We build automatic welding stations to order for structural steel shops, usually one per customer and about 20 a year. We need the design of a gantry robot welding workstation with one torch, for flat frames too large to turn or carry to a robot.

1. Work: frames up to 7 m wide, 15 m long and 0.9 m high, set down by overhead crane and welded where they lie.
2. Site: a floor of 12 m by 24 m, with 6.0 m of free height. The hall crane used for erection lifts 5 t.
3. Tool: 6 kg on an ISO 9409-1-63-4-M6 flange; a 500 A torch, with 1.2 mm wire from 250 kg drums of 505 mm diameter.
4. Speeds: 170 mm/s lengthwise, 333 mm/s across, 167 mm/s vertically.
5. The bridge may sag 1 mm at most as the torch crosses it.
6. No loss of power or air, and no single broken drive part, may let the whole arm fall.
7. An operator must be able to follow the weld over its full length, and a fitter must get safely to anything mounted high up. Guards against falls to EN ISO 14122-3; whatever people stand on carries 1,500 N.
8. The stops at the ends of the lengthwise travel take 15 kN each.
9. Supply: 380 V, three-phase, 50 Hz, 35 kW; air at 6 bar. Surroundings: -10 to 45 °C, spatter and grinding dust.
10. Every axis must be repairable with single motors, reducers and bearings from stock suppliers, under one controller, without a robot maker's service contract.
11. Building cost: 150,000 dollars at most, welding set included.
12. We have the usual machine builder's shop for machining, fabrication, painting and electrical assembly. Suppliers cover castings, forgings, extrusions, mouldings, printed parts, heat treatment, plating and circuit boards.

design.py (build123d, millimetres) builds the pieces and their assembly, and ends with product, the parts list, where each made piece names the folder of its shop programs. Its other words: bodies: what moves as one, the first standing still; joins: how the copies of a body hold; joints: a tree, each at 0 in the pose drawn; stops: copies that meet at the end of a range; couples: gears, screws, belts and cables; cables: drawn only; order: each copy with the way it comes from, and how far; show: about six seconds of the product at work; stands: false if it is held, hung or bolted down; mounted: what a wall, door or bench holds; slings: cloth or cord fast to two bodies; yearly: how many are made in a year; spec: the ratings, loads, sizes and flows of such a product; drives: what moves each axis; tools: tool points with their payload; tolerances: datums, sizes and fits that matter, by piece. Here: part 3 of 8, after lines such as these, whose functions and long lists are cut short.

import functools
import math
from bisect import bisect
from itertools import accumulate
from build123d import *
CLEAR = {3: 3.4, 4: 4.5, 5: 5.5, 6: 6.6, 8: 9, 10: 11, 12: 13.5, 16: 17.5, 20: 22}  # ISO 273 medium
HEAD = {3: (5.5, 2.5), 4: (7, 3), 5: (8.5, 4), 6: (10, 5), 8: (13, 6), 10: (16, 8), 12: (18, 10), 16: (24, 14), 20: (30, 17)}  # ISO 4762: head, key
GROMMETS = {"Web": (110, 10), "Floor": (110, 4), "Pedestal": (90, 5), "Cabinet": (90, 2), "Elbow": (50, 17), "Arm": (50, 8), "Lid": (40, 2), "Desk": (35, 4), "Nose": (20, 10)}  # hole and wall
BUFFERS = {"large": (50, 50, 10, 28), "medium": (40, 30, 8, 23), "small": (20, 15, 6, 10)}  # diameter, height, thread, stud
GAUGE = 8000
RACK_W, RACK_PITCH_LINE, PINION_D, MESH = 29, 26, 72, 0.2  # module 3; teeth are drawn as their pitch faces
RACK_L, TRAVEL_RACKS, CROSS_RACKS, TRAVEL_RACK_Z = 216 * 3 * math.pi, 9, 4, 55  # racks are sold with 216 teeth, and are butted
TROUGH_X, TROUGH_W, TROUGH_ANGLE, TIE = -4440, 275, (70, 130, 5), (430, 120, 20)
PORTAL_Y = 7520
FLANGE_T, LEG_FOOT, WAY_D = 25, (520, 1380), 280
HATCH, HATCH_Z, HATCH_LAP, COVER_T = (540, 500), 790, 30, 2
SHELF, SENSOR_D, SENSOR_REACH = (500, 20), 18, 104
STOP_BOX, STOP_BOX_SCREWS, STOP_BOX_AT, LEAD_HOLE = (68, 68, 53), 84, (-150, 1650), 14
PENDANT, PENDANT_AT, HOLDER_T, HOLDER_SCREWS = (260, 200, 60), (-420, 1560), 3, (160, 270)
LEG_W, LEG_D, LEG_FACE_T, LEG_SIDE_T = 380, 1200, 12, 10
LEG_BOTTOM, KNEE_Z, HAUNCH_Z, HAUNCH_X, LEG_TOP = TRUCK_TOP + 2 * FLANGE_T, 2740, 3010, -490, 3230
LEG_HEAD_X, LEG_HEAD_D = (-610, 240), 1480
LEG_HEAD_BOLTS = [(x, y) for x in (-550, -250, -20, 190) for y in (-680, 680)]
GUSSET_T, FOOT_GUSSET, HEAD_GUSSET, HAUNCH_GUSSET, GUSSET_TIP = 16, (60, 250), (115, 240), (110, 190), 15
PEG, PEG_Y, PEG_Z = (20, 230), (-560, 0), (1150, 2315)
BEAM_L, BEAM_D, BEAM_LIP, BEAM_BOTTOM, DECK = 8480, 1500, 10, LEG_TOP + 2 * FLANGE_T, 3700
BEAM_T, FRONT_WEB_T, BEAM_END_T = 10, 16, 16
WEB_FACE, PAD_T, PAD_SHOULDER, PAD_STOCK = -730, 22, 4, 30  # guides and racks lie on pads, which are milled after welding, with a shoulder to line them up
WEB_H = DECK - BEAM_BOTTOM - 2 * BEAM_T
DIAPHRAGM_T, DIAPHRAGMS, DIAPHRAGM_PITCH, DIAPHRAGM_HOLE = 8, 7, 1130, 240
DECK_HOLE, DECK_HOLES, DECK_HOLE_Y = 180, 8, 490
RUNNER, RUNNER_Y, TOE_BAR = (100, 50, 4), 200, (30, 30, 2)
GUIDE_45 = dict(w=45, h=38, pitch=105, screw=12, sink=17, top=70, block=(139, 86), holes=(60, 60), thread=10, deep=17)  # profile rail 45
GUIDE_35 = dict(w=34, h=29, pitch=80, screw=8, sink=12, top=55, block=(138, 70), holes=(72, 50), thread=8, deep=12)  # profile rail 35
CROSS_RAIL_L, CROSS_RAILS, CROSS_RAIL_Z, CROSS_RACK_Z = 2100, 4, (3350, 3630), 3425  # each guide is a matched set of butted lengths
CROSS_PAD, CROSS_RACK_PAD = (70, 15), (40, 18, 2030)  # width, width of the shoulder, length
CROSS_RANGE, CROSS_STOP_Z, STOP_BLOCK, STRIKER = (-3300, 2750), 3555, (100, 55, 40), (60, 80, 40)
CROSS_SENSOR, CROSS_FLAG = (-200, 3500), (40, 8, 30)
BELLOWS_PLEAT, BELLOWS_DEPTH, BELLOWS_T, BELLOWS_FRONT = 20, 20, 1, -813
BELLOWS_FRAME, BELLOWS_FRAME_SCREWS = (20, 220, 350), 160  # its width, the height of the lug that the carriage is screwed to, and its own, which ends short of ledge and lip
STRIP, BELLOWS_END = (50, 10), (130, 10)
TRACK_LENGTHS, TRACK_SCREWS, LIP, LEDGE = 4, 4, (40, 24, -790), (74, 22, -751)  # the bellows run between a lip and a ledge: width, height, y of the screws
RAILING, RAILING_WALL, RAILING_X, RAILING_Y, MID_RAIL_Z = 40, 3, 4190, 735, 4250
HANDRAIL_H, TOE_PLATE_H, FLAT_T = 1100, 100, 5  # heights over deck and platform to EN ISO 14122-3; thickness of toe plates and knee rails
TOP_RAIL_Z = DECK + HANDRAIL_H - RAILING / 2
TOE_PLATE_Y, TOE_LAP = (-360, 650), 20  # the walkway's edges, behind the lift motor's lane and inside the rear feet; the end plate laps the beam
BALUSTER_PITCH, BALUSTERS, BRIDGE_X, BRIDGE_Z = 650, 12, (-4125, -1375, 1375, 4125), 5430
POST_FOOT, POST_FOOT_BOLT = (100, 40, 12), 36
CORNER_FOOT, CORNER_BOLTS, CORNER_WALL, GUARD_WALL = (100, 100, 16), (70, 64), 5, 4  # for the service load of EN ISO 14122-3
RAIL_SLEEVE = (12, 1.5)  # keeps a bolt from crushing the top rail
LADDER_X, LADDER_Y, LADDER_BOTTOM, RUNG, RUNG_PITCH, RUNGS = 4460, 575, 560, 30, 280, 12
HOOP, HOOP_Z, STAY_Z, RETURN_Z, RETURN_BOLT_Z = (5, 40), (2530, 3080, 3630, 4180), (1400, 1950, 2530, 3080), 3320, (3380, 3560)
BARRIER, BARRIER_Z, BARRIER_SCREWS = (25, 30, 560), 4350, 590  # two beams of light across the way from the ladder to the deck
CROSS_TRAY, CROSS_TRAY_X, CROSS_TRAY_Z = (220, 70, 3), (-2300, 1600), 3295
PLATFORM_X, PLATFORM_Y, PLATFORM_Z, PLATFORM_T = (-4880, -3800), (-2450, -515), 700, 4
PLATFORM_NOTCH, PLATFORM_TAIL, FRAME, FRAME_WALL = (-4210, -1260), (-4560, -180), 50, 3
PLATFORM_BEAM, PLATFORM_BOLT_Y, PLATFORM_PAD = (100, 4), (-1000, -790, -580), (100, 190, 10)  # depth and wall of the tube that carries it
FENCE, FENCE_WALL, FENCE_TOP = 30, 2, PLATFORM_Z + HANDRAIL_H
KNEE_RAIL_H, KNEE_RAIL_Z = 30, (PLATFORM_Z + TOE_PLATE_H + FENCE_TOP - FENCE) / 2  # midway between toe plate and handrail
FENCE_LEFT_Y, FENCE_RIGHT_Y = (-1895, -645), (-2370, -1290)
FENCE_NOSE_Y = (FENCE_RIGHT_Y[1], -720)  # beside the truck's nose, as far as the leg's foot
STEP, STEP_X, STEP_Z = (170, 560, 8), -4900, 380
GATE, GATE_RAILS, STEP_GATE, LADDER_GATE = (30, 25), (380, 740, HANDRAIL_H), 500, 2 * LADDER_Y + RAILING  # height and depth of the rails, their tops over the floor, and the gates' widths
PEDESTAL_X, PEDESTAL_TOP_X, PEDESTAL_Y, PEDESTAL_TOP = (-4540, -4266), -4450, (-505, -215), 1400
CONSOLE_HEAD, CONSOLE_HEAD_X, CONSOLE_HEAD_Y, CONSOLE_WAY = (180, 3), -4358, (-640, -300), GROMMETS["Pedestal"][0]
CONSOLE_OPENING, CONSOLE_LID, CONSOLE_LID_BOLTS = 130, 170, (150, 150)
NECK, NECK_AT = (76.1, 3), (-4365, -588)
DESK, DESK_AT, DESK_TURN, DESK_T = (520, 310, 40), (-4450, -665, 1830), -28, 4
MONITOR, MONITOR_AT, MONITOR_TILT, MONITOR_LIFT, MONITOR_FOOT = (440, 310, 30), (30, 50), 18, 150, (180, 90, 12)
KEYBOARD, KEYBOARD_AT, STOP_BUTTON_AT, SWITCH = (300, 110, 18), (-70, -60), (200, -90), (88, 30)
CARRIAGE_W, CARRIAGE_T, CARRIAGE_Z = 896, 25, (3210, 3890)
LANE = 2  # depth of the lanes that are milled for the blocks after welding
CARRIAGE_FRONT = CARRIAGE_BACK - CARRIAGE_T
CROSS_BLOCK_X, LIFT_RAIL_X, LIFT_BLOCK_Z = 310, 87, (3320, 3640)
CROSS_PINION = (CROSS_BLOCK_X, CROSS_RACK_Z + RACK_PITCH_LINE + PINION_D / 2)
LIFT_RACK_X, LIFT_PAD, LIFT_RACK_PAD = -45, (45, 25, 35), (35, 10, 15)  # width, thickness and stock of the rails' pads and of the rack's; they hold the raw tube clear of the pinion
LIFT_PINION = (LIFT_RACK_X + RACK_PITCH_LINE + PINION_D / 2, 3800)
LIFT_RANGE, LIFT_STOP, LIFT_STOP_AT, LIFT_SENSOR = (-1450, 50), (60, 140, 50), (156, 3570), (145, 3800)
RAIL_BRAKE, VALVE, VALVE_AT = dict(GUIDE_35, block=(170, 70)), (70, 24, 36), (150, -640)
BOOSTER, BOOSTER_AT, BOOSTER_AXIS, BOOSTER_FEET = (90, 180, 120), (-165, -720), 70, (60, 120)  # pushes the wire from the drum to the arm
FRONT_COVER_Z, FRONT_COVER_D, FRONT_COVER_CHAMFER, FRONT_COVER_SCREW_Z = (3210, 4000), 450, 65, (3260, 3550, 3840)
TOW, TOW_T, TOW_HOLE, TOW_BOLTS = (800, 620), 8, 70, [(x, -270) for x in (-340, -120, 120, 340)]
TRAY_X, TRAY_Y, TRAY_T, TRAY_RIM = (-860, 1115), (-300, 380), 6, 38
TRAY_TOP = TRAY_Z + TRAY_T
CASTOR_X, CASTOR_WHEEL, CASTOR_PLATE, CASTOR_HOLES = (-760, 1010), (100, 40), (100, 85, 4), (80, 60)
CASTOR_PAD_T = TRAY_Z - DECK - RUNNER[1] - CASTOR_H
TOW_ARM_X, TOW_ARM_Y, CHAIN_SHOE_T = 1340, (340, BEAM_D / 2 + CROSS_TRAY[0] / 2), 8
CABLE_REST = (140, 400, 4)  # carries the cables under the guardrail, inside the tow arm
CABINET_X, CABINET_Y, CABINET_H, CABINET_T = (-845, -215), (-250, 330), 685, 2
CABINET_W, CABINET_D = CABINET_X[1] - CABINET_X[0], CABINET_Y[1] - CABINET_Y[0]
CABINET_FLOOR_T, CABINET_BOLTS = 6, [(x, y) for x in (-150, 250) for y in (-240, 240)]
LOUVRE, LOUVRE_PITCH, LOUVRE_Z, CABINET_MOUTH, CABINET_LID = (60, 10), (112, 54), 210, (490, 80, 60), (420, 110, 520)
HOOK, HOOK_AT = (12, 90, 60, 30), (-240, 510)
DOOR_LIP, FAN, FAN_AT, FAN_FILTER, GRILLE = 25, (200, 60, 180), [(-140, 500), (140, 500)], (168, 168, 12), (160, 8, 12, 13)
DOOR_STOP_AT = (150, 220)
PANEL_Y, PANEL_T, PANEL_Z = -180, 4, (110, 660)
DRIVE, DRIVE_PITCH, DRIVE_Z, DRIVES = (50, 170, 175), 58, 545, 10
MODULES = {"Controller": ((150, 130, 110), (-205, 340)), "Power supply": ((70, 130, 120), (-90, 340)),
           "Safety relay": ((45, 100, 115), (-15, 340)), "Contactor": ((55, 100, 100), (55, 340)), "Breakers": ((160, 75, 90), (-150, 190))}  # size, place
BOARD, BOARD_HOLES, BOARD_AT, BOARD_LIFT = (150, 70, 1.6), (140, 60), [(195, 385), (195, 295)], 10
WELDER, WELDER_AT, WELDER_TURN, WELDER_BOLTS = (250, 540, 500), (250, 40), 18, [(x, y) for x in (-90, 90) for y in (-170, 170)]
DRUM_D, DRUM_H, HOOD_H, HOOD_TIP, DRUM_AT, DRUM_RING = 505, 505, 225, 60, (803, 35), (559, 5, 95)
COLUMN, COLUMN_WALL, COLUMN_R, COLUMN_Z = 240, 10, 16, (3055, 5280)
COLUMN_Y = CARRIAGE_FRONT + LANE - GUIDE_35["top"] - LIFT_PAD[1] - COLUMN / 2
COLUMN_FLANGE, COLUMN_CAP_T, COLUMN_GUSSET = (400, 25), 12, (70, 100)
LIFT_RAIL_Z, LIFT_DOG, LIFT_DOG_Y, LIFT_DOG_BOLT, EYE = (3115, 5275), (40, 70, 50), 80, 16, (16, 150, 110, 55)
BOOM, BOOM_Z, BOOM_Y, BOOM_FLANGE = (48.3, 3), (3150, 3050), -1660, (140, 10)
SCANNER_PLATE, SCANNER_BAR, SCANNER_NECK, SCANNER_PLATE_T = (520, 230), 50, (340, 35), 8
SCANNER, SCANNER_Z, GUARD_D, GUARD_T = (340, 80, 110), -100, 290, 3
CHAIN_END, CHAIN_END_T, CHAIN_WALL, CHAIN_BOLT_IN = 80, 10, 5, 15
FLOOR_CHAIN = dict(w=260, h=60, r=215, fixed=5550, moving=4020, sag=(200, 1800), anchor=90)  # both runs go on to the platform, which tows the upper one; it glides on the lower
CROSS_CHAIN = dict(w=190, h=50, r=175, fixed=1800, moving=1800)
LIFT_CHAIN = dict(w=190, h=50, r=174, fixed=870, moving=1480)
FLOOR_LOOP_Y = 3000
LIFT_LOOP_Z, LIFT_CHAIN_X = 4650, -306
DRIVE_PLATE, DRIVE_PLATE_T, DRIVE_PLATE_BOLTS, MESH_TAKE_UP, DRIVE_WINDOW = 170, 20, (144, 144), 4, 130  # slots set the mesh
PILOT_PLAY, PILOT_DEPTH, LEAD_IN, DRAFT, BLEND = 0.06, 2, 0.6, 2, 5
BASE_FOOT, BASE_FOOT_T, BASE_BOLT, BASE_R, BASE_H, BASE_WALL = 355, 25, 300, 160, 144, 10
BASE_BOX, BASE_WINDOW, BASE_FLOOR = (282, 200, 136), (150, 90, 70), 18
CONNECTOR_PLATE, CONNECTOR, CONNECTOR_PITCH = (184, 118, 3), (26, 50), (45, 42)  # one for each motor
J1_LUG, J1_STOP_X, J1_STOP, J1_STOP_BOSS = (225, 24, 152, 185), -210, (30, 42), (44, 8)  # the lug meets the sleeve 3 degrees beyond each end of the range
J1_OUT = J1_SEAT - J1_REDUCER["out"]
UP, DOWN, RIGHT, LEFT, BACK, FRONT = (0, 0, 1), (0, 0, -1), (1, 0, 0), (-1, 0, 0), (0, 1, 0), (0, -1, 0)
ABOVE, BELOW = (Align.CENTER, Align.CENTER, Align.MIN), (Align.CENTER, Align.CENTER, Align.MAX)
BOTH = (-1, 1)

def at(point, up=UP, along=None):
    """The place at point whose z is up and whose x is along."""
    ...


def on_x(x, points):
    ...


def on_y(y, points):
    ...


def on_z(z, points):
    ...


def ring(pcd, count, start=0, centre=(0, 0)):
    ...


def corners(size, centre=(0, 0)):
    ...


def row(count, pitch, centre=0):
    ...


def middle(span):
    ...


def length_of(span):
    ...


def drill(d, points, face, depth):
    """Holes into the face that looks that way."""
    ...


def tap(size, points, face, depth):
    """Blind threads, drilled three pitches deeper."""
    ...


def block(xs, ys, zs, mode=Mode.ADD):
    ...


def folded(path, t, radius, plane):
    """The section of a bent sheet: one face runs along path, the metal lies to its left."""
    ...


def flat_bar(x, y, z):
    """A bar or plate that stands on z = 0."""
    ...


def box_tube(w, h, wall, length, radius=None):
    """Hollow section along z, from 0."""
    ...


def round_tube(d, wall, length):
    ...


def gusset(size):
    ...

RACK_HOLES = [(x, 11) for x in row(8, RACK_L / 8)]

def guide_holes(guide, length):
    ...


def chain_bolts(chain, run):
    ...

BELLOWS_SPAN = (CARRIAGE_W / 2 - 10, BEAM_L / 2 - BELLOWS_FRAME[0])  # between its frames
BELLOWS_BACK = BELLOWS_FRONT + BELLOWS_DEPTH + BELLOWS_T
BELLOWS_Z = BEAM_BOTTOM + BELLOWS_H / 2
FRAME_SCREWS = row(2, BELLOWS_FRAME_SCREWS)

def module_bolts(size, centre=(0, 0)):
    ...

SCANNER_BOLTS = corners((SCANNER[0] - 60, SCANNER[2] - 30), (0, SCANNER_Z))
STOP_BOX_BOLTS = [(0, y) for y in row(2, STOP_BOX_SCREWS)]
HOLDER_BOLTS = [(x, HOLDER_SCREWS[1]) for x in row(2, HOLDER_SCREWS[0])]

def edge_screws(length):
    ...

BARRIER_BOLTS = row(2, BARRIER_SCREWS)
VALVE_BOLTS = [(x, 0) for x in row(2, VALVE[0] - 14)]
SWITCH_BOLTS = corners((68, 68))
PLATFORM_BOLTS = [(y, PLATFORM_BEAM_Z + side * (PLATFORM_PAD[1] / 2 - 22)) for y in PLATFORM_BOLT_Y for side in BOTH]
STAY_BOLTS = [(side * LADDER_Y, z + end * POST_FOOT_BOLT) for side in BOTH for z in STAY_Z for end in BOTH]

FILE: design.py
def make_leg_outer_wall():
    with BuildPart() as wall:
        block((-LEG_SIDE_T, 0), (LEG_FACE_T - LEG_D / 2, LEG_D / 2 - LEG_FACE_T), (LEG_BOTTOM, LEG_TOP))
        drill(8, on_x(0, STAY_BOLTS), RIGHT, LEG_SIDE_T)  # for the ladder
        drill(4, on_x(0, [(STOP_BOX_AT[0], STOP_BOX_AT[1] + z) for _, z in STOP_BOX_BOLTS]), RIGHT, LEG_SIDE_T)
        drill(LEAD_HOLE, on_x(0, [STOP_BOX_AT]), RIGHT, LEG_SIDE_T)
        drill(6, on_x(0, [(PENDANT_AT[0] + y, PENDANT_AT[1] + z) for y, z in HOLDER_BOLTS]), RIGHT, LEG_SIDE_T)
    return wall.part


def head_flange(hole):
    with BuildPart() as flange:
        with BuildSketch():
            with Locations((middle(LEG_HEAD_X), 0)):
                RectangleRounded(length_of(LEG_HEAD_X), LEG_HEAD_D, 10)
            Circle(WAY_D / 2, mode=Mode.SUBTRACT)
            with Locations(*LEG_HEAD_BOLTS):
                Circle(hole / 2, mode=Mode.SUBTRACT)
        extrude(amount=FLANGE_T)
    return flange.part


def make_leg_head():
    return head_flange(CLEAR[20])


def make_beam_seat():
    return head_flange(20)


def make_foot_gusset():
    return gusset(FOOT_GUSSET)

def make_head_gusset():
    return gusset(HEAD_GUSSET)


def make_haunch_gusset():
    return gusset(HAUNCH_GUSSET)


def make_hose_peg():
    with BuildPart() as peg:
        Cylinder(PEG[0] / 2, PEG[1], align=ABOVE)
    return peg.part


# ================================================================ beam
WEB_Z = (BEAM_BOTTOM + BEAM_T, DECK - BEAM_T)
BEAM_IN = (WEB_FACE + FRONT_WEB_T, BEAM_D / 2 - BEAM_T)
CORNER_FOOT_Y = BEAM_D / 2 + BEAM_LIP - CORNER_FOOT[1] / 2
POST_BOLTS = [p for centre in corners((2 * RAILING_X, 2 * CORNER_FOOT_Y)) for p in corners(CORNER_BOLTS, centre)]
CROSS_STOP_X = [end + side * (STRIKER[0] / 2 + BUFFERS["large"][1]) for end, side in zip(CROSS_RANGE, BOTH)]
STOP_BLOCK_BOLTS, STOP_BLOCK_SINK = (46, 84), 11
END_BOLTS = [(BEAM_IN[0] + 16, z) for z in row(3, 140, middle(WEB_Z))]
FRAME_END_BOLTS = [(middle((BELLOWS_FRONT, BELLOWS_BACK)), BELLOWS_Z + 2 * z) for z in FRAME_SCREWS]
CROSS_BUFFER_Y, CROSS_BUFFER_THREAD = -30, (BUFFERS["large"][2], 30)
BELLOWS_TRACK_L = BEAM_L / TRACK_LENGTHS
BELLOWS_TRACK_X, BELLOWS_TRACK_SCREWS = row(TRACK_LENGTHS, BELLOWS_TRACK_L), row(TRACK_SCREWS, BELLOWS_TRACK_L / TRACK_SCREWS)
STRIP_Y = -BEAM_D / 2 - BEAM_LIP - STRIP[0] / 2
BELLOWS_SCREW_X = [centre + x for centre in BELLOWS_TRACK_X for x in BELLOWS_TRACK_SCREWS]
CROSS_RAIL_X, CROSS_RACK_X = row(CROSS_RAILS, CROSS_RAIL_L), row(CROSS_RACKS, RACK_L)
CROSS_RAIL_BOLTS = [(centre + x, z) for z in CROSS_RAIL_Z for centre in CROSS_RAIL_X for x in guide_holes(GUIDE_45, CROSS_RAIL_L)]
CROSS_RACK_BOLTS = [(centre + x, CROSS_RACK_Z + z) for centre in CROSS_RACK_X for x, z in RACK_HOLES]
CABLE_WAY = (1600, 3430, GROMMETS["Web"][0])  # x, z and diameter of the cables' way through the rear web


def make_deck():
    with BuildPart() as deck:
        with BuildSketch():
            Rectangle(BEAM_L, BEAM_D + 2 * BEAM_LIP)
            with Locations(*[(x, -DECK_HOLE_Y) for x in row(DECK_HOLES, DIAPHRAGM_PITCH)]):  # hand holes, outside the walkway
                Circle(DECK_HOLE / 2, mode=Mode.SUBTRACT)
        extrude(amount=-BEAM_T)
        drill(10, on_z(0, POST_BOLTS), UP, BEAM_T)
    return deck.part


def make_beam_floor():
    with BuildPart() as floor:
        with BuildSketch():
            Rectangle(BEAM_L, BEAM_D + 2 * BEAM_LIP)
            with GridLocations(GAUGE, 1, 2, 1):
                Circle(WAY_D / 2, mode=Mode.SUBTRACT)
        extrude(amount=BEAM_T)
        drill(6, [(x, LEDGE[2], 0) for x in BELLOWS_SCREW_X], DOWN, BEAM_T)
    return floor.part


def make_front_web():
    with BuildPart() as web:
        block((-BEAM_L / 2, BEAM_L / 2), (0, FRONT_WEB_T), WEB_Z)
        drill(10, [(x + side * bolt, 0, CROSS_STOP_Z) for x, side in zip(CROSS_STOP_X, BOTH) for bolt in STOP_BLOCK_BOLTS], FRONT, FRONT_WEB_T)
    return web.part


def seat_pad(length, ys, t, size, holes, edge=None):
    """A bar along x on z = 0, milled to the thickness t; a shoulder stands on it as far as y = edge."""
    with BuildPart() as pad:
        block((-length / 2, length / 2), ys, (0, t))
        if edge is not None:
            block((-length / 2, length / 2), (ys[0], edge), (t, t + PAD_SHOULDER))
        drill(size, on_z(t, holes), UP, t)
    return pad.part


CROSS_PAD_Y = (-GUIDE_45["w"] / 2 - CROSS_PAD[1], CROSS_PAD[0] - GUIDE_45["w"] / 2 - CROSS_PAD[1])
CROSS_PAD_HOLES = [(x, 0) for x in guide_holes(GUIDE_45, CROSS_RAIL_L)]
CROSS_RACK_PAD_Y = (-CROSS_RACK_PAD[1], CROSS_RACK_PAD[0] - CROSS_RACK_PAD[1])


def make_cross_rail_pad():
    return seat_pad(CROSS_RAIL_L, CROSS_PAD_Y, PAD_T, GUIDE_45["screw"], CROSS_PAD_HOLES, -GUIDE_45["w"] / 2)


def make_cross_rack_pad():
    return seat_pad(CROSS_RACK_PAD[2], CROSS_RACK_PAD_Y, PAD_T, 8, RACK_HOLES, 0)


def make_cross_flag():
    return flat_bar(*CROSS_FLAG)


def make_rear_web():
    with BuildPart() as web:
        block((-BEAM_L / 2, BEAM_L / 2), (-BEAM_T, 0), WEB_Z)
        drill(CABLE_WAY[2], [(CABLE_WAY[0], 0, CABLE_WAY[1])], BACK, BEAM_T)
    return web.part


def make_diaphragm():
    with BuildPart() as plate:
        with BuildSketch(Plane.YZ) as face:
            Rectangle(length_of(BEAM_IN), WEB_H)
            chamfer(face.vertices(), 25)
            with GridLocations(2 * DECK_HOLE_Y, 1, 2, 1):
                Circle(DIAPHRAGM_HOLE / 2, mode=Mode.SUBTRACT)
            Circle(DIAPHRAGM_HOLE / 2, mode=Mode.SUBTRACT)
        extrude(amount=DIAPHRAGM_T / 2, both=True)
    return plate.part


RETURN_BOLTS = [(side * LADDER_Y, z) for side in BOTH for z in RETURN_BOLT_Z]


def make_beam_end():
    with BuildPart() as end:
        block((-BEAM_END_T / 2, BEAM_END_T / 2), BEAM_IN, WEB_Z)
        drill(8, on_x(BEAM_END_T / 2, END_BOLTS + RETURN_BOLTS), RIGHT, BEAM_END_T)
    return end.part


def make_runner():
    return box_tube(*RUNNER, BEAM_L / 2)


def make_toe_bar():
    """It edges the lane at the deck's front, and passes under the lift gearbox."""
    return box_tube(*TOE_BAR, RAILING_X - POST_FOOT[0])


def make_toe_plate():
    return flat_bar(BEAM_L / 2, FLAT_T, TOE_PLATE_H)


def make_end_toe_plate():
    return flat_bar(FLAT_T, 2 * TOE_PLATE_Y[1] + FLAT_T, TOE_PLATE_H + TOE_LAP)


def make_bellows_guide():
    with BuildPart() as strip:
        Box(BEAM_L / 2, *STRIP, align=ABOVE)
        drill(6, [(x - BEAM_L / 4, LIP[2] - STRIP_Y, 0) for x in BELLOWS_SCREW_X if x > 0], DOWN, STRIP[1])
    return strip.part


def bellows_track(size, side):
    """An angle on z = 0 whose leg stands before the pleats: the ledge rises, and the lip hangs."""
    w, h, screws = size
    y = BELLOWS_FRONT - 2
    path = [(y + w, 0), (y, 0), (y, side * h)]
    with BuildPart() as track:
        extrude(folded(path[::side], COVER_T, 2, Plane.YZ), amount=BELLOWS_TRACK_L / 2 - 0.5, both=True)
        drill(CLEAR[6], [(x, screws, 0) for x in BELLOWS_TRACK_SCREWS], (0, 0, side), COVER_T)
    return track.part


def make_bellows_lip():
    return bellows_track(LIP, -1)


def make_bellows_ledge():
    return bellows_track(LEDGE, 1)


def make_bellows_end():
    with BuildPart() as plate:
        block((-BELLOWS_END[1] / 2, BELLOWS_END[1] / 2), (BELLOWS_FRONT - 1, BELLOWS_FRONT - 1 + BELLOWS_END[0]), (BEAM_BOTTOM, DECK))
        drill(CLEAR[8], on_x(BELLOWS_END[1] / 2, END_BOLTS), RIGHT, BELLOWS_END[1])
        drill(CLEAR[6], on_x(BELLOWS_END[1] / 2, FRAME_END_BOLTS), RIGHT, BELLOWS_END[1])
    return plate.part


def make_cross_stop():
    length, depth, height = STOP_BLOCK
    with BuildPart() as stop:
        block((0, length), (-depth, 0), (-height / 2, height / 2))
        with Locations(*[at((x, -depth, 0), FRONT) for x in STOP_BLOCK_BOLTS]):
            CounterBoreHole(CLEAR[10] / 2, 8.5, STOP_BLOCK_SINK, depth)
        tap(CROSS_BUFFER_THREAD[0], [(0, CROSS_BUFFER_Y, 0)], LEFT, CROSS_BUFFER_THREAD[1])
    return stop.part


def make_chain_tray():
    w, h, t = CROSS_TRAY
    with BuildPart() as tray:
        extrude(folded([(0, h), (0, 0), (w, 0), (w, h)], t, 4, Plane.YZ.offset(CROSS_TRAY_X[0])), amount=length_of(CROSS_TRAY_X), dir=RIGHT)
        drill(CLEAR[6], [(TOW_ARM_X, w / 2 + y, 0) for _, y in chain_bolts(CROSS_CHAIN, "fixed")], DOWN, t)
    return tray.part


# ================================================================ guardrail and ladder
def railing_tube(length, wall=RAILING_WALL):
    return box_tube(RAILING, RAILING, wall, length)


def make_post_foot():
    with BuildPart() as foot:
        Box(*POST_FOOT, align=ABOVE)
        with GridLocations(2 * POST_FOOT_BOLT, 1, 2, 1):
            Hole(CLEAR[8] / 2)
    return foot.part


def make_corner_foot():
    with BuildPart() as foot:
        Box(*CORNER_FOOT, align=ABOVE)
        with GridLocations(*CORNER_BOLTS, 2, 2):
            Hole(CLEAR[10] / 2)
    return foot.part


def make_corner_post():
    return railing_tube(TOP_RAIL_Z - RAILING / 2 - DECK - CORNER_FOOT[2], CORNER_WALL)


def make_top_rail():
    with BuildPart() as rail:
        add(railing_tube(RAILING_X + RAILING / 2, GUARD_WALL))
        mouths = [(0, RAILING / 2, x + end * POST_FOOT_BOLT) for x in BRIDGE_X[2:] for end in BOTH]
        drill(CLEAR[8], mouths, BACK, RAILING)
        drill(RAIL_SLEEVE[0] + 0.5, mouths, BACK, 2 * GUARD_WALL)
    return rail.part


def make_rail_sleeve():
    return round_tube(*RAIL_SLEEVE, RAILING - GUARD_WALL)


def make_mid_rail():
    return railing_tube(RAILING_X - RAILING / 2, GUARD_WALL)


def make_baluster():
    return railing_tube(TOP_RAIL_Z - MID_RAIL_Z - RAILING)


def make_end_rail():
    return railing_tube(2 * RAILING_Y - RAILING)


def make_bridge_post():
    return railing_tube(BRIDGE_Z - TOP_RAIL_Z - RAILING - POST_FOOT[2])


def make_bridge_bar():
    return railing_tube(2 * RAILING_Y + RAILING)


def make_stringer():
    return railing_tube(TOP_RAIL_Z + RAILING / 2 - LADDER_BOTTOM)


def make_rung():
    return box_tube(RUNG, RUNG, RAILING_WALL, 2 * LADDER_Y - RAILING)


def make_long_stay():
    return railing_tube(LADDER_X - RAILING / 2 - (GAUGE + LEG_W) / 2 - POST_FOOT[2])


def make_short_stay():
    return railing_tube(LADDER_X - 1.5 * RAILING - BEAM_L / 2)


def make_return_post():
    with BuildPart() as post:
        add(railing_tube(TOP_RAIL_Z + RAILING / 2 - RETURN_Z))
        mouths = [(RAILING / 2, 0, z - RETURN_Z) for z in RETURN_BOLT_Z]
        drill(CLEAR[8], mouths, RIGHT, RAILING)
        drill(15, mouths, RIGHT, 2 * RAILING_WALL)  # the heads pass the outer wall and clamp the inner one
        drill(5, [(0, RAILING / 2, BARRIER_Z + z - RETURN_Z) for z in BARRIER_BOLTS], BACK, RAILING)
    return post.part


def make_hoop():
    with BuildPart() as hoop:
        with BuildSketch(Plane.YZ):
            with Locations((-LADDER_Y, 0)):
                Rectangle(*HOOP)
        revolve(axis=Axis.Z, revolution_arc=180)
    return hoop.part


# ================================================================ platform and console
PLATFORM_CUT = {  # the frame's tubes: start and end in plan
    "outer": ((PLATFORM_X[0] + FRAME / 2, PLATFORM_Y[0]), (PLATFORM_X[0] + FRAME / 2, PLATFORM_Y[1])),
    "inner": ((PLATFORM_NOTCH[0] - FRAME / 2, PLATFORM_Y[0] + FRAME), (PLATFORM_NOTCH[0] - FRAME / 2, PLATFORM_TAIL[1])),
    "side": ((PLATFORM_X[1] - FRAME / 2, PLATFORM_Y[0] + FRAME), (PLATFORM_X[1] - FRAME / 2, PLATFORM_NOTCH[1] - FRAME)),
    "front": ((PLATFORM_X[0] + FRAME, PLATFORM_Y[0] + FRAME / 2), (PLATFORM_X[1], PLATFORM_Y[0] + FRAME / 2)),
    "notch": ((PLATFORM_NOTCH[0], PLATFORM_NOTCH[1] - FRAME / 2), (PLATFORM_X[1], PLATFORM_NOTCH[1] - FRAME / 2)),
    "cross": ((PLATFORM_X[0] + FRAME, PLATFORM_Y[1] - FRAME / 2), (PLATFORM_NOTCH[0] - FRAME, PLATFORM_Y[1] - FRAME / 2))}
FENCE_X, FENCE_FRONT = (PLATFORM_X[0] + FENCE / 2, PLATFORM_X[1] - FENCE / 2), PLATFORM_Y[0] + FENCE / 2
FENCE_NOSE_X = PLATFORM_NOTCH[0] - FENCE / 2
FENCE_POSTS = {"Front handrail": [(x, FENCE_FRONT) for x in row(4, length_of(FENCE_X) / 3, middle(FENCE_X))],
               "Left handrail": [(FENCE_X[0], y) for y in row(5, length_of(FENCE_LEFT_Y) / 4, middle(FENCE_LEFT_Y))],
               "Right handrail": [(FENCE_X[1], y) for y in row(5, length_of(FENCE_RIGHT_Y) / 4, middle(FENCE_RIGHT_Y))],
               "Nose handrail": [(FENCE_NOSE_X, y) for y in FENCE_NOSE_Y]}
FENCE_IN = (FENCE + FLAT_T) / 2
FENCE_FLATS = {  # toe plates and knee rails lie against the inside of the posts: start and end in plan
    "Front": [(x, FENCE_FRONT + FENCE_IN) for x in PLATFORM_X],
    "Left": [(FENCE_X[0] + FENCE_IN, y + end * FENCE / 2) for y, end in zip(FENCE_LEFT_Y, BOTH)],
    "Right": [(FENCE_X[1] - FENCE_IN, y) for y in (PLATFORM_Y[0] + FENCE + FLAT_T, FENCE_RIGHT_Y[1] + FENCE / 2)],
    "Nose": [(FENCE_NOSE_X - FENCE_IN, y + end * FENCE / 2) for y, end in zip(FENCE_NOSE_Y, BOTH)],
    "Notch": [(x, FENCE_RIGHT_Y[1]) for x in (FENCE_NOSE_X + FENCE / 2, FENCE_X[1] - FENCE / 2 - FLAT_T)]}  # these two lie between the posts
SUPPLY_WAY = (CONSOLE_HEAD_X, -360, GROMMETS["Floor"][0])  # the cables' way through the floor


def platform_tube(which):
    return box_tube(FRAME, FRAME, FRAME_WALL, math.dist(*PLATFORM_CUT[which]))


def make_platform_outer_tube():
    return platform_tube("outer")


def make_platform_inner_tube():
    return box_tube(FRAME, *PLATFORM_BEAM, math.dist(*PLATFORM_CUT["inner"]))


def make_platform_side_tube():
    return platform_tube("side")


PLATFORM_EDGE_X = [middle(PLATFORM_X) + x for x in edge_screws(length_of(PLATFORM_X))]


def make_platform_front_tube():
    with BuildPart() as tube:
        add(platform_tube("front"))
        drill(CLEAR[5], [(FRAME / 2, 0, x - PLATFORM_CUT["front"][0][0]) for x in PLATFORM_EDGE_X], RIGHT, FRAME)
    return tube.part


def make_platform_notch_tube():
    return platform_tube("notch")


def make_platform_cross_tube():
    return platform_tube("cross")


def make_platform_floor():
    (x0, x1), (y0, y1), (nx, ny), (tx, ty) = PLATFORM_X, PLATFORM_Y, PLATFORM_NOTCH, PLATFORM_TAIL
    with BuildPart() as floor:
        with BuildSketch():
            Polygon((x0, y0), (x1, y0), (x1, ny), (nx, ny), (nx, ty), (tx, ty), (tx, y1), (x0, y1), align=None)
            with Locations(SUPPLY_WAY[:2]):
                Circle(SUPPLY_WAY[2] / 2, mode=Mode.SUBTRACT)
        extrude(amount=-PLATFORM_T)
        drill(8, on_z(0, [p for posts in FENCE_POSTS.values() for p in posts]), UP, PLATFORM_T)  # vents of the posts
    return floor.part


def make_platform_pad():
    w, h, t = PLATFORM_PAD
    with BuildPart() as pad:
        Box(w, h, t, align=ABOVE)
        with GridLocations(1, PLATFORM_BOLTS[1][1] - PLATFORM_BOLTS[0][1], 1, 2):
            Hole(CLEAR[12] / 2)
    return pad.part


TROUGH_FLOOR = TIE[2] + TROUGH_ANGLE[2]
FLOOR_SHOE = (TROUGH_X, FLOOR_LOOP_Y + FLOOR_CHAIN["moving"] - CHAIN_END / 2 - PORTAL_Y, TROUGH_FLOOR + 2 * FLOOR_CHAIN["r"] + CHAIN_END_T)


def chain_shoe(chain):
    with BuildPart() as shoe:
        Box(CHAIN_END, chain["w"], CHAIN_SHOE_T, align=ABOVE)
        with GridLocations(1, chain["w"] - 2 * CHAIN_BOLT_IN, 1, 2):
            Hole(CLEAR[6] / 2)
    return shoe.part


def make_floor_chain_shoe():
    return chain_shoe(FLOOR_CHAIN)


def make_floor_chain_hanger():
    return railing_tube(PLATFORM_Z - PLATFORM_T - FRAME - FLOOR_SHOE[2] - CHAIN_SHOE_T)


def fence_tube(length):
    return box_tube(FENCE, FENCE, FENCE_WALL, length)


def make_fence_post():
    return fence_tube(FENCE_TOP - FENCE - PLATFORM_Z)


def make_front_handrail():
    return fence_tube(length_of(PLATFORM_X))


def make_left_handrail():
    return fence_tube(length_of(FENCE_LEFT_Y) + FENCE)


def make_right_handrail():
    return fence_tube(length_of(FENCE_RIGHT_Y) + FENCE)


def make_nose_handrail():
    return fence_tube(length_of(FENCE_NOSE_Y) + FENCE)


def make_notch_handrail():
    return fence_tube(FENCE_X[1] - FENCE_NOSE_X - FENCE)


def fence_flat(side, height):
    return flat_bar(math.dist(*FENCE_FLATS[side]), FLAT_T, height)


def make_front_toe_plate():
    return fence_flat("Front", TOE_PLATE_H)


def make_left_toe_plate():
    return fence_flat("Left", TOE_PLATE_H)


def make_right_toe_plate():
    return fence_flat("Right", TOE_PLATE_H)


def make_nose_toe_plate():
    """The platform's upper screws pass through it on their way to the truck."""
    start, end = [y for _, y in FENCE_FLATS["Nose"]]
    with BuildPart() as plate:
        add(fence_flat("Nose", TOE_PLATE_H))
        drill(HEAD[12][0] + 4, [(y - middle((start, end)), FLAT_T / 2, z - PLATFORM_Z) for y, z in PLATFORM_BOLTS if y < end and z > PLATFORM_Z], BACK, FLAT_T)
    return plate.part


def make_notch_toe_plate():
    return fence_flat("Notch", TOE_PLATE_H)


def make_front_knee_rail():
    return fence_flat("Front", KNEE_RAIL_H)


def make_left_knee_rail():
    return fence_flat("Left", KNEE_RAIL_H)


def make_right_knee_rail():
    return fence_flat("Right", KNEE_RAIL_H)


def make_nose_knee_rail():
    return fence_flat("Nose", KNEE_RAIL_H)


def make_notch_knee_rail():
    return fence_flat("Notch", KNEE_RAIL_H)


def make_console_guard():
    """It closes the corner between the left fence and the console."""
    x0, x1, y = PLATFORM_X[0] + 10, PLATFORM_TAIL[0], PLATFORM_Y[1]
    with BuildPart() as guard:
        extrude(folded([(x1, y - FENCE), (x1, y), (x0, y), (x0, FENCE_LEFT_Y[1] + FENCE / 2)], PLATFORM_T, 4, Plane.XY), amount=HANDRAIL_H, dir=UP)
    return guard.part


def make_step_hanger():
    return fence_tube(PLATFORM_Z - PLATFORM_T - FRAME - STEP_Z)


def make_step():
    return flat_bar(*STEP)


def safety_gate(width):
    """It stands over z = 0 and opens toward y; leaf and spring hinge are drawn as one, closed."""
    h, depth = GATE
    with BuildPart() as gate:
        for z in GATE_RAILS:
            block((-width / 2, width / 2), (0, depth), (z - h, z))
        for side in BOTH:
            block((side * width / 2, side * (width / 2 - h)), (0, depth), (GATE_RAILS[0] - h, GATE_RAILS[-1]))
    return gate.part


def make_step_gate():
    return safety_gate(STEP_GATE)


def make_ladder_gate():
    return safety_gate(LADDER_GATE)


PEDESTAL_H = PEDESTAL_TOP - PLATFORM_Z
PEDESTAL_PATH = [(0, 0), (0, PEDESTAL_H), (PEDESTAL_TOP_X - PEDESTAL_X[1], PEDESTAL_H), (-length_of(PEDESTAL_X), 0)]


def make_pedestal_face():
    with BuildPart() as face:
        with BuildSketch(Plane.XZ):
            Polygon(*PEDESTAL_PATH, align=None)
        extrude(amount=COVER_T / 2, both=True)
    return face.part


def make_pedestal_hood():
    top, foot = PEDESTAL_PATH[2], PEDESTAL_PATH[3]
    with BuildPart() as hood:
        extrude(folded([PEDESTAL_PATH[1], top, (foot[0], 1)], COVER_T, 3, Plane.XZ), amount=length_of(PEDESTAL_Y) / 2 - COVER_T, both=True)
        drill(CONSOLE_WAY, [(CONSOLE_HEAD_X - PEDESTAL_X[1], SUPPLY_WAY[1] - middle(PEDESTAL_Y), PEDESTAL_H)], UP, COVER_T)
    return hood.part


def make_pedestal_side():
    return flat_bar(COVER_T, length_of(PEDESTAL_Y) - 2 * COVER_T, PEDESTAL_H - COVER_T)


def make_console_head():
    size, wall = CONSOLE_HEAD
    with BuildPart() as head:  # along z, with y down
        add(box_tube(size, size, wall, length_of(CONSOLE_HEAD_Y)))
        drill(CONSOLE_WAY, [(0, size / 2, SUPPLY_WAY[1] - CONSOLE_HEAD_Y[0])], BACK, wall)
        drill(60, [(NECK_AT[0] - CONSOLE_HEAD_X, -size / 2, NECK_AT[1] - CONSOLE_HEAD_Y[0])], FRONT, wall)
    return head.part


def console_cap(hole, screws):
    with BuildPart() as cap:
        with BuildSketch():
            RectangleRounded(CONSOLE_HEAD[0], CONSOLE_HEAD[0], 2 * CONSOLE_HEAD[1])
            Circle(hole / 2, mode=Mode.SUBTRACT)
        extrude(amount=DESK_T)
        drill(4, on_z(0, screws), DOWN, DESK_T)
    return cap.part


def make_switch_plate():
    return console_cap(2 * SWITCH[1], SWITCH_BOLTS)


def make_console_back():
    return console_cap(CONSOLE_OPENING, corners(CONSOLE_LID_BOLTS))


def make_console_lid():
    with BuildPart() as lid:
        with BuildSketch():
            RectangleRounded(CONSOLE_LID, CONSOLE_LID, 2 * CONSOLE_HEAD[1])
            Circle(GROMMETS["Lid"][0] / 2, mode=Mode.SUBTRACT)
            with GridLocations(*CONSOLE_LID_BOLTS, 2, 2):
                Circle(CLEAR[4] / 2, mode=Mode.SUBTRACT)
        extrude(amount=COVER_T)
    return lid.part


def make_console_neck():
    return round_tube(*NECK, DESK_AT[2] - DESK_T - PEDESTAL_TOP - CONSOLE_HEAD[0])


DESK_FRAME = Location(DESK_AT, (0, 0, DESK_TURN))
NECK_ON_DESK = tuple((DESK_FRAME.inverse() * Pos(*NECK_AT, DESK_AT[2])).position)[:2]
DESK_WAY = (NECK_ON_DESK[0], NECK_ON_DESK[1] + 10)
MONITOR_BOLTS = [(MONITOR_AT[0] + x, MONITOR_AT[1]) for x in (-70, 70)]
KEYBOARD_BOLTS = [(KEYBOARD_AT[0] + x, KEYBOARD_AT[1]) for x in (-120, 120)]


def make_desk():
    w, d, h = DESK
    with BuildPart() as desk:
        extrude(folded([(d / 2, -h), (d / 2, 0), (-d / 2, 0), (-d / 2, -h)], DESK_T, 4, Plane.YZ), amount=w / 2, both=True)
        drill(CLEAR[5], on_z(0, MONITOR_BOLTS + KEYBOARD_BOLTS), UP, DESK_T)
        drill(22, on_z(0, [STOP_BUTTON_AT]), UP, DESK_T)
        drill(GROMMETS["Desk"][0], on_z(0, [DESK_WAY]), UP, DESK_T)
    return desk.part


# ================================================================ carriage, tray and cabinet
CROSS_BLOCKS = [(side * CROSS_BLOCK_X, z) for side in BOTH for z in CROSS_RAIL_Z]
LIFT_BLOCKS = [(side * LIFT_RAIL_X, z) for side in BOTH for z in LIFT_BLOCK_Z]
RAIL_BRAKES = [(side * LIFT_RAIL_X, middle(LIFT_BLOCK_Z)) for side in BOTH]
CROSS_BLOCK_BOLTS = [p for centre in CROSS_BLOCKS for p in corners(GUIDE_45["holes"], centre)]
LIFT_BLOCK_BOLTS = [p for centre in LIFT_BLOCKS + RAIL_BRAKES for p in corners(GUIDE_35["holes"][::-1], centre)]
LIFT_BLOCK_SINK, CROSS_LANE, LIFT_LANE = 11, GUIDE_45["block"][1] + 4, GUIDE_35["block"][1] + 4  # the screws' heads are sunk to pass the bellows
DRIVE_PLATE_SCREWS = [p for centre in (CROSS_PINION, LIFT_PINION) for p in corners(DRIVE_PLATE_BOLTS, centre)]
FRAME_X = BELLOWS_SPAN[0] - BELLOWS_FRAME[0] / 2
FRAME_BOLTS = [(side * FRAME_X, BELLOWS_Z + z) for side in BOTH for z in FRAME_SCREWS]
LIFT_CHAIN_FIXED = [(LIFT_CHAIN_X + x, LIFT_LOOP_Z - run) for run, x in chain_bolts(LIFT_CHAIN, "fixed")]
LIFT_CHAIN_MOVING = [(LIFT_CHAIN_X + x, LIFT_LOOP_Z - run) for run, x in chain_bolts(LIFT_CHAIN, "moving")]
CASTORS = [(x, side * RUNNER_Y) for x in CASTOR_X for side in BOTH]
CABINET_AT = (middle(CABINET_X), middle(CABINET_Y))
WELDER_FRAME = Location((*WELDER_AT, TRAY_TOP), (0, 0, WELDER_TURN))
WELDER_FEET = [tuple((WELDER_FRAME * Pos(*p)).position)[:2] for p in WELDER_BOLTS]


def carriage_blank():
    """The plate as it is welded, with its back on y = 0."""
    with BuildPart() as plate:
        block((-CARRIAGE_W / 2, CARRIAGE_W / 2), (-CARRIAGE_T, 0), CARRIAGE_Z)
        drill(DRIVE_WINDOW, on_y(0, [CROSS_PINION, LIFT_PINION]), BACK, CARRIAGE_T)
        drill(10, on_y(0, DRIVE_PLATE_SCREWS), BACK, CARRIAGE_T)
        drill(SENSOR_D, on_y(0, [CROSS_SENSOR, LIFT_SENSOR]), BACK, CARRIAGE_T)
        drill(CLEAR[6], on_y(0, FRAME_BOLTS), BACK, CARRIAGE_T)
        tap(6, on_y(-CARRIAGE_T, LIFT_CHAIN_FIXED), FRONT, 14)
        for side in BOTH:
            tap(6, [(side * CARRIAGE_W / 2, -CARRIAGE_T / 2, z) for z in FRONT_COVER_SCREW_Z], (side, 0, 0), 12)
    return plate.part


def make_carriage_plate():
    with BuildPart() as plate:
        add(carriage_blank())
        with Locations(*[(0, 0, z) for z in CROSS_RAIL_Z]):
            Box(CARRIAGE_W, 2 * LANE, CROSS_LANE, mode=Mode.SUBTRACT)
        with Locations(*[(side * LIFT_RAIL_X, -CARRIAGE_T, middle(CARRIAGE_Z)) for side in BOTH]):
            Box(LIFT_LANE, 2 * LANE, length_of(CARRIAGE_Z), mode=Mode.SUBTRACT)
        drill(CLEAR[GUIDE_45["thread"]], on_y(0, CROSS_BLOCK_BOLTS), BACK, CARRIAGE_T)
        with Locations(*[at(p, BACK) for p in on_y(0, LIFT_BLOCK_BOLTS)]):
            CounterBoreHole(CLEAR[GUIDE_35["thread"]] / 2, 7.5, LIFT_BLOCK_SINK, CARRIAGE_T)
    return plate.part


def make_striker():
    return flat_bar(*STRIKER)


LIFT_BUFFER_Y = COLUMN_Y + LIFT_DOG_Y - CARRIAGE_FRONT


def make_lift_stop():
    w, length, h = LIFT_STOP
    with BuildPart() as stop:
        block((-w / 2, w / 2), (-length, 0), (-h / 2, h / 2))
        drill(BUFFERS["medium"][2], [(0, LIFT_BUFFER_Y, h / 2)], UP, h)
    return stop.part


def make_tow_plate():
    with BuildPart() as plate:
        block((-TOW[0] / 2, TOW[0] / 2), (CARRIAGE_FRONT, CARRIAGE_FRONT + TOW[1]), (0, TOW_T))
        drill(TOW_HOLE, [(side * 290, y, 0) for side in BOTH for y in (-720, -560, -400)], DOWN, TOW_T)
        drill(8, on_z(0, TOW_BOLTS), DOWN, TOW_T)
        drill(CLEAR[6], on_z(0, corners(BOOSTER_FEET, BOOSTER_AT)), DOWN, TOW_T)
        drill(4, [(VALVE_AT[0] + x, VALVE_AT[1], 0) for x, _ in VALVE_BOLTS], DOWN, TOW_T)
    return plate.part


def make_tray():
    y0, y1 = TRAY_Y
    with BuildPart() as tray:
        extrude(folded([(y0, TRAY_RIM), (y0, 0), (y1, 0), (y1, TRAY_RIM)], TRAY_T, 8, Plane.YZ.offset(TRAY_X[0])), amount=length_of(TRAY_X), dir=RIGHT)
        drill(CLEAR[8], on_z(0, TOW_BOLTS + WELDER_FEET), DOWN, TRAY_T)
        drill(CLEAR[6], [(CABINET_AT[0] + x, CABINET_AT[1] + y, 0) for x, y in CABINET_BOLTS], DOWN, TRAY_T)
    return tray.part


def make_castor_pad():
    with BuildPart() as pad:
        Box(*CASTOR_PLATE[:2], CASTOR_PAD_T, align=BELOW)
        with GridLocations(*CASTOR_HOLES, 2, 2):
            Hole(8 / 2)
    return pad.part


def make_drum_ring():
    return round_tube(*DRUM_RING)


TOW_ARM_START = TRAY_X[1] - 100
CROSS_CHAIN_Z = CROSS_TRAY_Z + CROSS_TRAY[2] + CROSS_CHAIN["r"]
SHOE_Z = CROSS_CHAIN_Z + CROSS_CHAIN["r"] + CHAIN_END_T


def make_tow_arm_root():
    return railing_tube(TOW_ARM_X - RAILING / 2 - TOW_ARM_START)


def make_tow_arm():
    return railing_tube(length_of(TOW_ARM_Y) + RAILING)

def make_tow_arm_drop():
    return railing_tube(TRAY_TOP - SHOE_Z - CHAIN_SHOE_T)


def make_cable_rest():
    return flat_bar(*CABLE_REST)


def make_chain_shoe():
    return chain_shoe(CROSS_CHAIN)


def make_front_cover():
    x, y, c = CARRIAGE_W / 2 + COVER_T, -FRONT_COVER_D, FRONT_COVER_CHAMFER
    with BuildPart() as cover:
        path = [(-x, 0), (-x, y + c), (c - x, y), (x - c, y), (x, y + c), (x, 0)]
        extrude(folded(path, COVER_T, 3, Plane.XY.offset(FRONT_COVER_Z[0])), amount=length_of(FRONT_COVER_Z), dir=UP)
        drill(CLEAR[6], [(x, -CARRIAGE_T / 2, z) for z in FRONT_COVER_SCREW_Z], RIGHT, 2 * x)
    return cover.part


CABINET_IN = CABINET_W - 2 * CABINET_T
DOOR_BOLTS = [(side * (CABINET_IN - DOOR_LIP) / 2, z) for side in BOTH for z in row(3, 280, CABINET_H / 2)]
DRIVE_AT = [(x, DRIVE_Z) for x in row(DRIVES, DRIVE_PITCH)]
BOARD_BOLTS = [p for centre in BOARD_AT for p in corners(BOARD_HOLES, centre)]
CABINET_WAYS = [(-100, 120), (140, 120)]  # y and z of the cables' ways through the right side


def make_cabinet_floor():
    with BuildPart() as floor:
        Box(CABINET_IN, CABINET_D, CABINET_FLOOR_T, align=ABOVE)
        with Locations(*CABINET_BOLTS):
            Hole(6 / 2)
    return floor.part


def make_cabinet_hood():
    """Left side and roof."""
    x = CABINET_W / 2
    with BuildPart() as hood:
        extrude(folded([(x, CABINET_H), (-x, CABINET_H), (-x, 0)], CABINET_T, 3, Plane.XZ), amount=CABINET_D / 2, both=True)
    return hood.part


def make_cabinet_side():
    with BuildPart() as side:
        block((-CABINET_T, 0), (-CABINET_D / 2, CABINET_D / 2), (0, CABINET_H - CABINET_T))
        drill(GROMMETS["Cabinet"][0], on_x(0, CABINET_WAYS), RIGHT, CABINET_T)
    return side.part


def cabinet_face():
    with BuildSketch(Plane.XZ) as face:
        Rectangle(CABINET_W, CABINET_H, align=(Align.CENTER, Align.MIN))
        fillet(face.vertices().group_by(Axis.Y)[-1], 5)
    return face.sketch


def make_cabinet_front():
    with BuildPart() as front:
        extrude(cabinet_face(), amount=CABINET_T)
        with BuildSketch(Plane.XZ):
            with Locations((0, CABINET_MOUTH[2])):
                RectangleRounded(*CABINET_MOUTH[:2], 6)
            with Locations((0, LOUVRE_Z)):
                with GridLocations(*LOUVRE_PITCH, 5, 3):
                    SlotOverall(*LOUVRE)
        extrude(amount=CABINET_T, mode=Mode.SUBTRACT)
    return front.part


def make_cabinet_pocket():
    """It holds the wiring diagrams."""
    w, h, _ = CABINET_LID
    with BuildPart() as pocket:
        extrude(folded([(-w / 2, 0), (-w / 2, -22), (w / 2, -22), (w / 2, 0)], CABINET_T, 3, Plane.XY), amount=h / 2, both=True)
    return pocket.part


def make_pendant_hook():
    d, reach, rise, r = HOOK
    with BuildPart() as hook:
        with BuildLine(Plane.XZ):
            FilletPolyline((0, 0), (-reach, 0), (-reach, rise), radius=r)
        with BuildSketch(Plane.YZ):
            Circle(d / 2)
        sweep()
    return hook.part


def make_door_post():
    with BuildPart() as post:
        block((-DOOR_LIP / 2, DOOR_LIP / 2), (-6, 0), (CABINET_FLOOR_T, CABINET_H - 10))
        drill(6, [(0, 0, z) for _, z in DOOR_BOLTS[:3]], BACK, 6)
    return post.part


FAN_BOLTS = [p for centre in FAN_AT for p in corners((FAN[2], FAN[2]), centre)]
DOOR_STOP_BOLTS = [(DOOR_STOP_AT[0], DOOR_STOP_AT[1] + z) for _, z in STOP_BOX_BOLTS]


def make_cabinet_door():
    length, width, pitch, count = GRILLE
    with BuildPart() as door:
        extrude(cabinet_face(), amount=-CABINET_T)
        drill(CLEAR[6], on_y(0, DOOR_BOLTS), FRONT, CABINET_T)
        drill(CLEAR[4], on_y(0, FAN_BOLTS + DOOR_STOP_BOLTS), FRONT, CABINET_T)
        drill(LEAD_HOLE, on_y(0, [DOOR_STOP_AT]), FRONT, CABINET_T)
        with BuildSketch(Plane.XZ):  # fan grilles
            with Locations(*FAN_AT):
                with GridLocations(1, pitch, 1, count):
                    SlotOverall(length, width)
        extrude(amount=-CABINET_T, mode=Mode.SUBTRACT)
    return door.part


def make_drive_panel():
    x = CABINET_IN / 2
    with BuildPart() as panel:
        extrude(folded([(x, -30), (x, 0), (-x, 0), (-x, -30)], PANEL_T, 4, Plane.XY.offset(PANEL_Z[0])), amount=length_of(PANEL_Z), dir=UP)
        drill(4, on_y(0, [p for centre in DRIVE_AT for p in module_bolts(DRIVE, centre)]), BACK, PANEL_T)
        drill(4, on_y(0, [p for size, centre in MODULES.values() for p in module_bolts(size, centre)]), BACK, PANEL_T)
        drill(3, on_y(0, BOARD_BOLTS), BACK, PANEL_T)
    return panel.part


def make_brake_board():
    with BuildPart() as board:
        Box(*BOARD, align=ABOVE)
        with GridLocations(*BOARD_HOLES, 2, 2):
            Hole(3.2 / 2)
    return board.part


# ================================================================ column and scanner
LIFT_RAIL_L = length_of(LIFT_RAIL_Z)
LIFT_RAIL_BOLTS = [(side * LIFT_RAIL_X, middle(LIFT_RAIL_Z) + z) for side in BOTH for z in guide_holes(GUIDE_35, LIFT_RAIL_L)]
LIFT_RACK_Z = LIFT_RAIL_Z[1] - RACK_L / 2
LIFT_RACK_BOLTS = [(LIFT_RACK_X + x, LIFT_RACK_Z + z) for z, x in RACK_HOLES]
LIFT_DOG_Z = [LIFT_STOP_AT[1] - end - side * (LIFT_STOP[2] + LIFT_DOG[2] + 2 * BUFFERS["medium"][1]) / 2 for end, side in zip(LIFT_RANGE, BOTH)]
LIFT_DOG_BOLTS = [(LIFT_DOG_Y + side * LIFT_DOG_BOLT, z) for z in LIFT_DOG_Z for side in BOTH]
BOOM_RUN, BOOM_DROP = COLUMN_Y - COLUMN / 2 - BOOM_Y, BOOM_Z[0] - BOOM_Z[1]
BOOM_BOLTS = ring(100, 4, 45, (0, 0))[2:] + [(-50, 0), (50, 0)]


def make_column():
    with BuildPart() as column:
        with Locations((0, 0, COLUMN_Z[0])):
            add(box_tube(COLUMN, COLUMN, COLUMN_WALL, length_of(COLUMN_Z), COLUMN_R))
        drill(8, on_y(COLUMN / 2, LIFT_RACK_BOLTS), BACK, COLUMN_WALL)
        drill(12, on_x(COLUMN / 2, LIFT_DOG_BOLTS), RIGHT, COLUMN_WALL)
    return column.part


LIFT_PAD_Y = (GUIDE_35["w"] / 2 - LIFT_PAD[0], GUIDE_35["w"] / 2)
LIFT_PAD_HOLES = [(x, 0) for x in guide_holes(GUIDE_35, LIFT_RAIL_L)]
LIFT_RACK_PAD_Y = (RACK_PITCH_LINE - 4 - LIFT_RACK_PAD[0], RACK_PITCH_LINE - 4)


def make_lift_rail_pad():
    return seat_pad(LIFT_RAIL_L, LIFT_PAD_Y, LIFT_PAD[1], GUIDE_35["screw"], LIFT_PAD_HOLES, -GUIDE_35["w"] / 2)


def make_lift_rack_pad():
    """The rack's screws pass through it, into the column."""
    return seat_pad(CROSS_RACK_PAD[2], LIFT_RACK_PAD_Y, LIFT_RACK_PAD[1], CLEAR[8], RACK_HOLES, 0)


def make_column_flange():
    size, t = COLUMN_FLANGE
    with BuildPart() as flange:
        with BuildSketch():
            RectangleRounded(size, size, 12)
            Circle(60, mode=Mode.SUBTRACT)
            with GridLocations(BASE_BOLT, BASE_BOLT, 2, 2):
                Circle(16 / 2, mode=Mode.SUBTRACT)
        extrude(amount=-t)
    return flange.part


def make_column_cap():
    with BuildPart() as cap:
        with BuildSketch():
            RectangleRounded(COLUMN, COLUMN, COLUMN_R)
            Circle(35, mode=Mode.SUBTRACT)
        extrude(amount=COLUMN_CAP_T)
    return cap.part


def make_lifting_eye():
    d, span, height, r = EYE
    with BuildPart() as eye:
        with BuildLine(Plane.XZ):
            FilletPolyline((-span / 2, 0), (-span / 2, height - d / 2), (span / 2, height - d / 2), (span / 2, 0), radius=r)
        with BuildSketch():
            with Locations((-span / 2, 0)):
                Circle(d / 2)
        sweep()
    return eye.part


def make_column_gusset():
    return gusset(COLUMN_GUSSET)


def make_lift_dog():
    with BuildPart() as dog:
        Box(*LIFT_DOG, align=(Align.MIN, Align.CENTER, Align.CENTER))
        drill(CLEAR[12], [(0, side * LIFT_DOG_BOLT, 0) for side in BOTH], LEFT, LIFT_DOG[0])
    return dog.part


def make_chain_bracket():
    left = LIFT_CHAIN_X - LIFT_CHAIN["w"] / 2
    with BuildPart() as bracket:
        with BuildSketch(Plane.XZ):
            Polygon((-COLUMN / 2, COLUMN_Z[0]), (-COLUMN / 2, 3150), (-200, 3250), (left, 3250), (left, 3170), (-200, COLUMN_Z[0]), align=None)
            with Locations(*LIFT_CHAIN_MOVING):
                Circle(CLEAR[6] / 2, mode=Mode.SUBTRACT)
        extrude(amount=CHAIN_SHOE_T)
    return bracket.part


def make_boom():
    length = math.hypot(BOOM_RUN, BOOM_DROP)
    with BuildPart() as boom:
        with Locations((0, 0, -20)):
            add(round_tube(*BOOM, length + 40))
        split(bisect_by=Plane((0, 0, 0), z_dir=(BOOM_DROP, 0, BOOM_RUN)), keep=Keep.TOP)
        split(bisect_by=Plane((0, 0, length), z_dir=(BOOM_DROP, 0, BOOM_RUN)), keep=Keep.BOTTOM)
    return boom.part


def make_boom_flange():
    with BuildPart() as flange:
        with BuildSketch(Plane.XZ):
            Circle(BOOM_FLANGE[0] / 2)
            Circle(15, mode=Mode.SUBTRACT)
            with Locations(*BOOM_BOLTS):
                Circle(8 / 2, mode=Mode.SUBTRACT)
        extrude(amount=BOOM_FLANGE[1])
    return flange.part


SCANNER_PLATE_TOP = SCANNER_BAR / 2
GUARD_Z = (SCANNER_PLATE_TOP - SCANNER_PLATE[1], SCANNER_PLATE_TOP - SCANNER_BAR - SCANNER_NECK[1])


def make_scanner_plate():
    w = SCANNER_PLATE[0] / 2
    with BuildPart() as plate:
        block((-w, w), (-SCANNER_PLATE_T, 0), (GUARD_Z[0], SCANNER_PLATE_TOP))
        for side in BOTH:
            block((side * SCANNER_NECK[0] / 2, side * w), (-SCANNER_PLATE_T, 0), (GUARD_Z[1], -SCANNER_PLATE_TOP), Mode.SUBTRACT)
        drill(CLEAR[8], on_y(0, BOOM_BOLTS), BACK, SCANNER_PLATE_T)
        drill(CLEAR[6], on_y(0, SCANNER_BOLTS), BACK, SCANNER_PLATE_T)
        drill(20, [(0, 0, 0)], BACK, SCANNER_PLATE_T)
    return plate.part


def make_scanner_guard():
    w = SCANNER_PLATE[0] / 2
    with BuildPart() as guard:
        extrude(folded([(-w, 0), (-w, -GUARD_D), (w, -GUARD_D), (w, 0)], GUARD_T, 4, Plane.XY.offset(GUARD_Z[0])), amount=length_of(GUARD_Z), dir=UP)
    return guard.part


# ================================================================ arm
BASE_BOX_Z = BASE_WINDOW[2]
CONNECTOR_SCREWS = corners((CONNECTOR_PLATE[0] - 18, CONNECTOR_PLATE[1] - 16), (0, BASE_BOX_Z))
CONNECTORS = [(y, z) for z in row(2, CONNECTOR_PITCH[1], BASE_BOX_Z) for y in row(3, CONNECTOR_PITCH[0])]
BASE_SEAT, J1_STOP_Z = J1_OUT - BASE_FLOOR, BASE_BOX[2] + J1_STOP_BOSS[1] - 2
BASE_ZERO = ((0, BASE_R - 4, BASE_H - 14), BACK)


def drafted(outline, below, above):
    """A casting's body from its outline on the parting plane; it tapers both ways."""
    with BuildPart() as solid:
        extrude(outline, amount=above, taper=DRAFT, dir=BACK)
        extrude(outline, amount=-below, taper=DRAFT, dir=FRONT)
    return solid.part
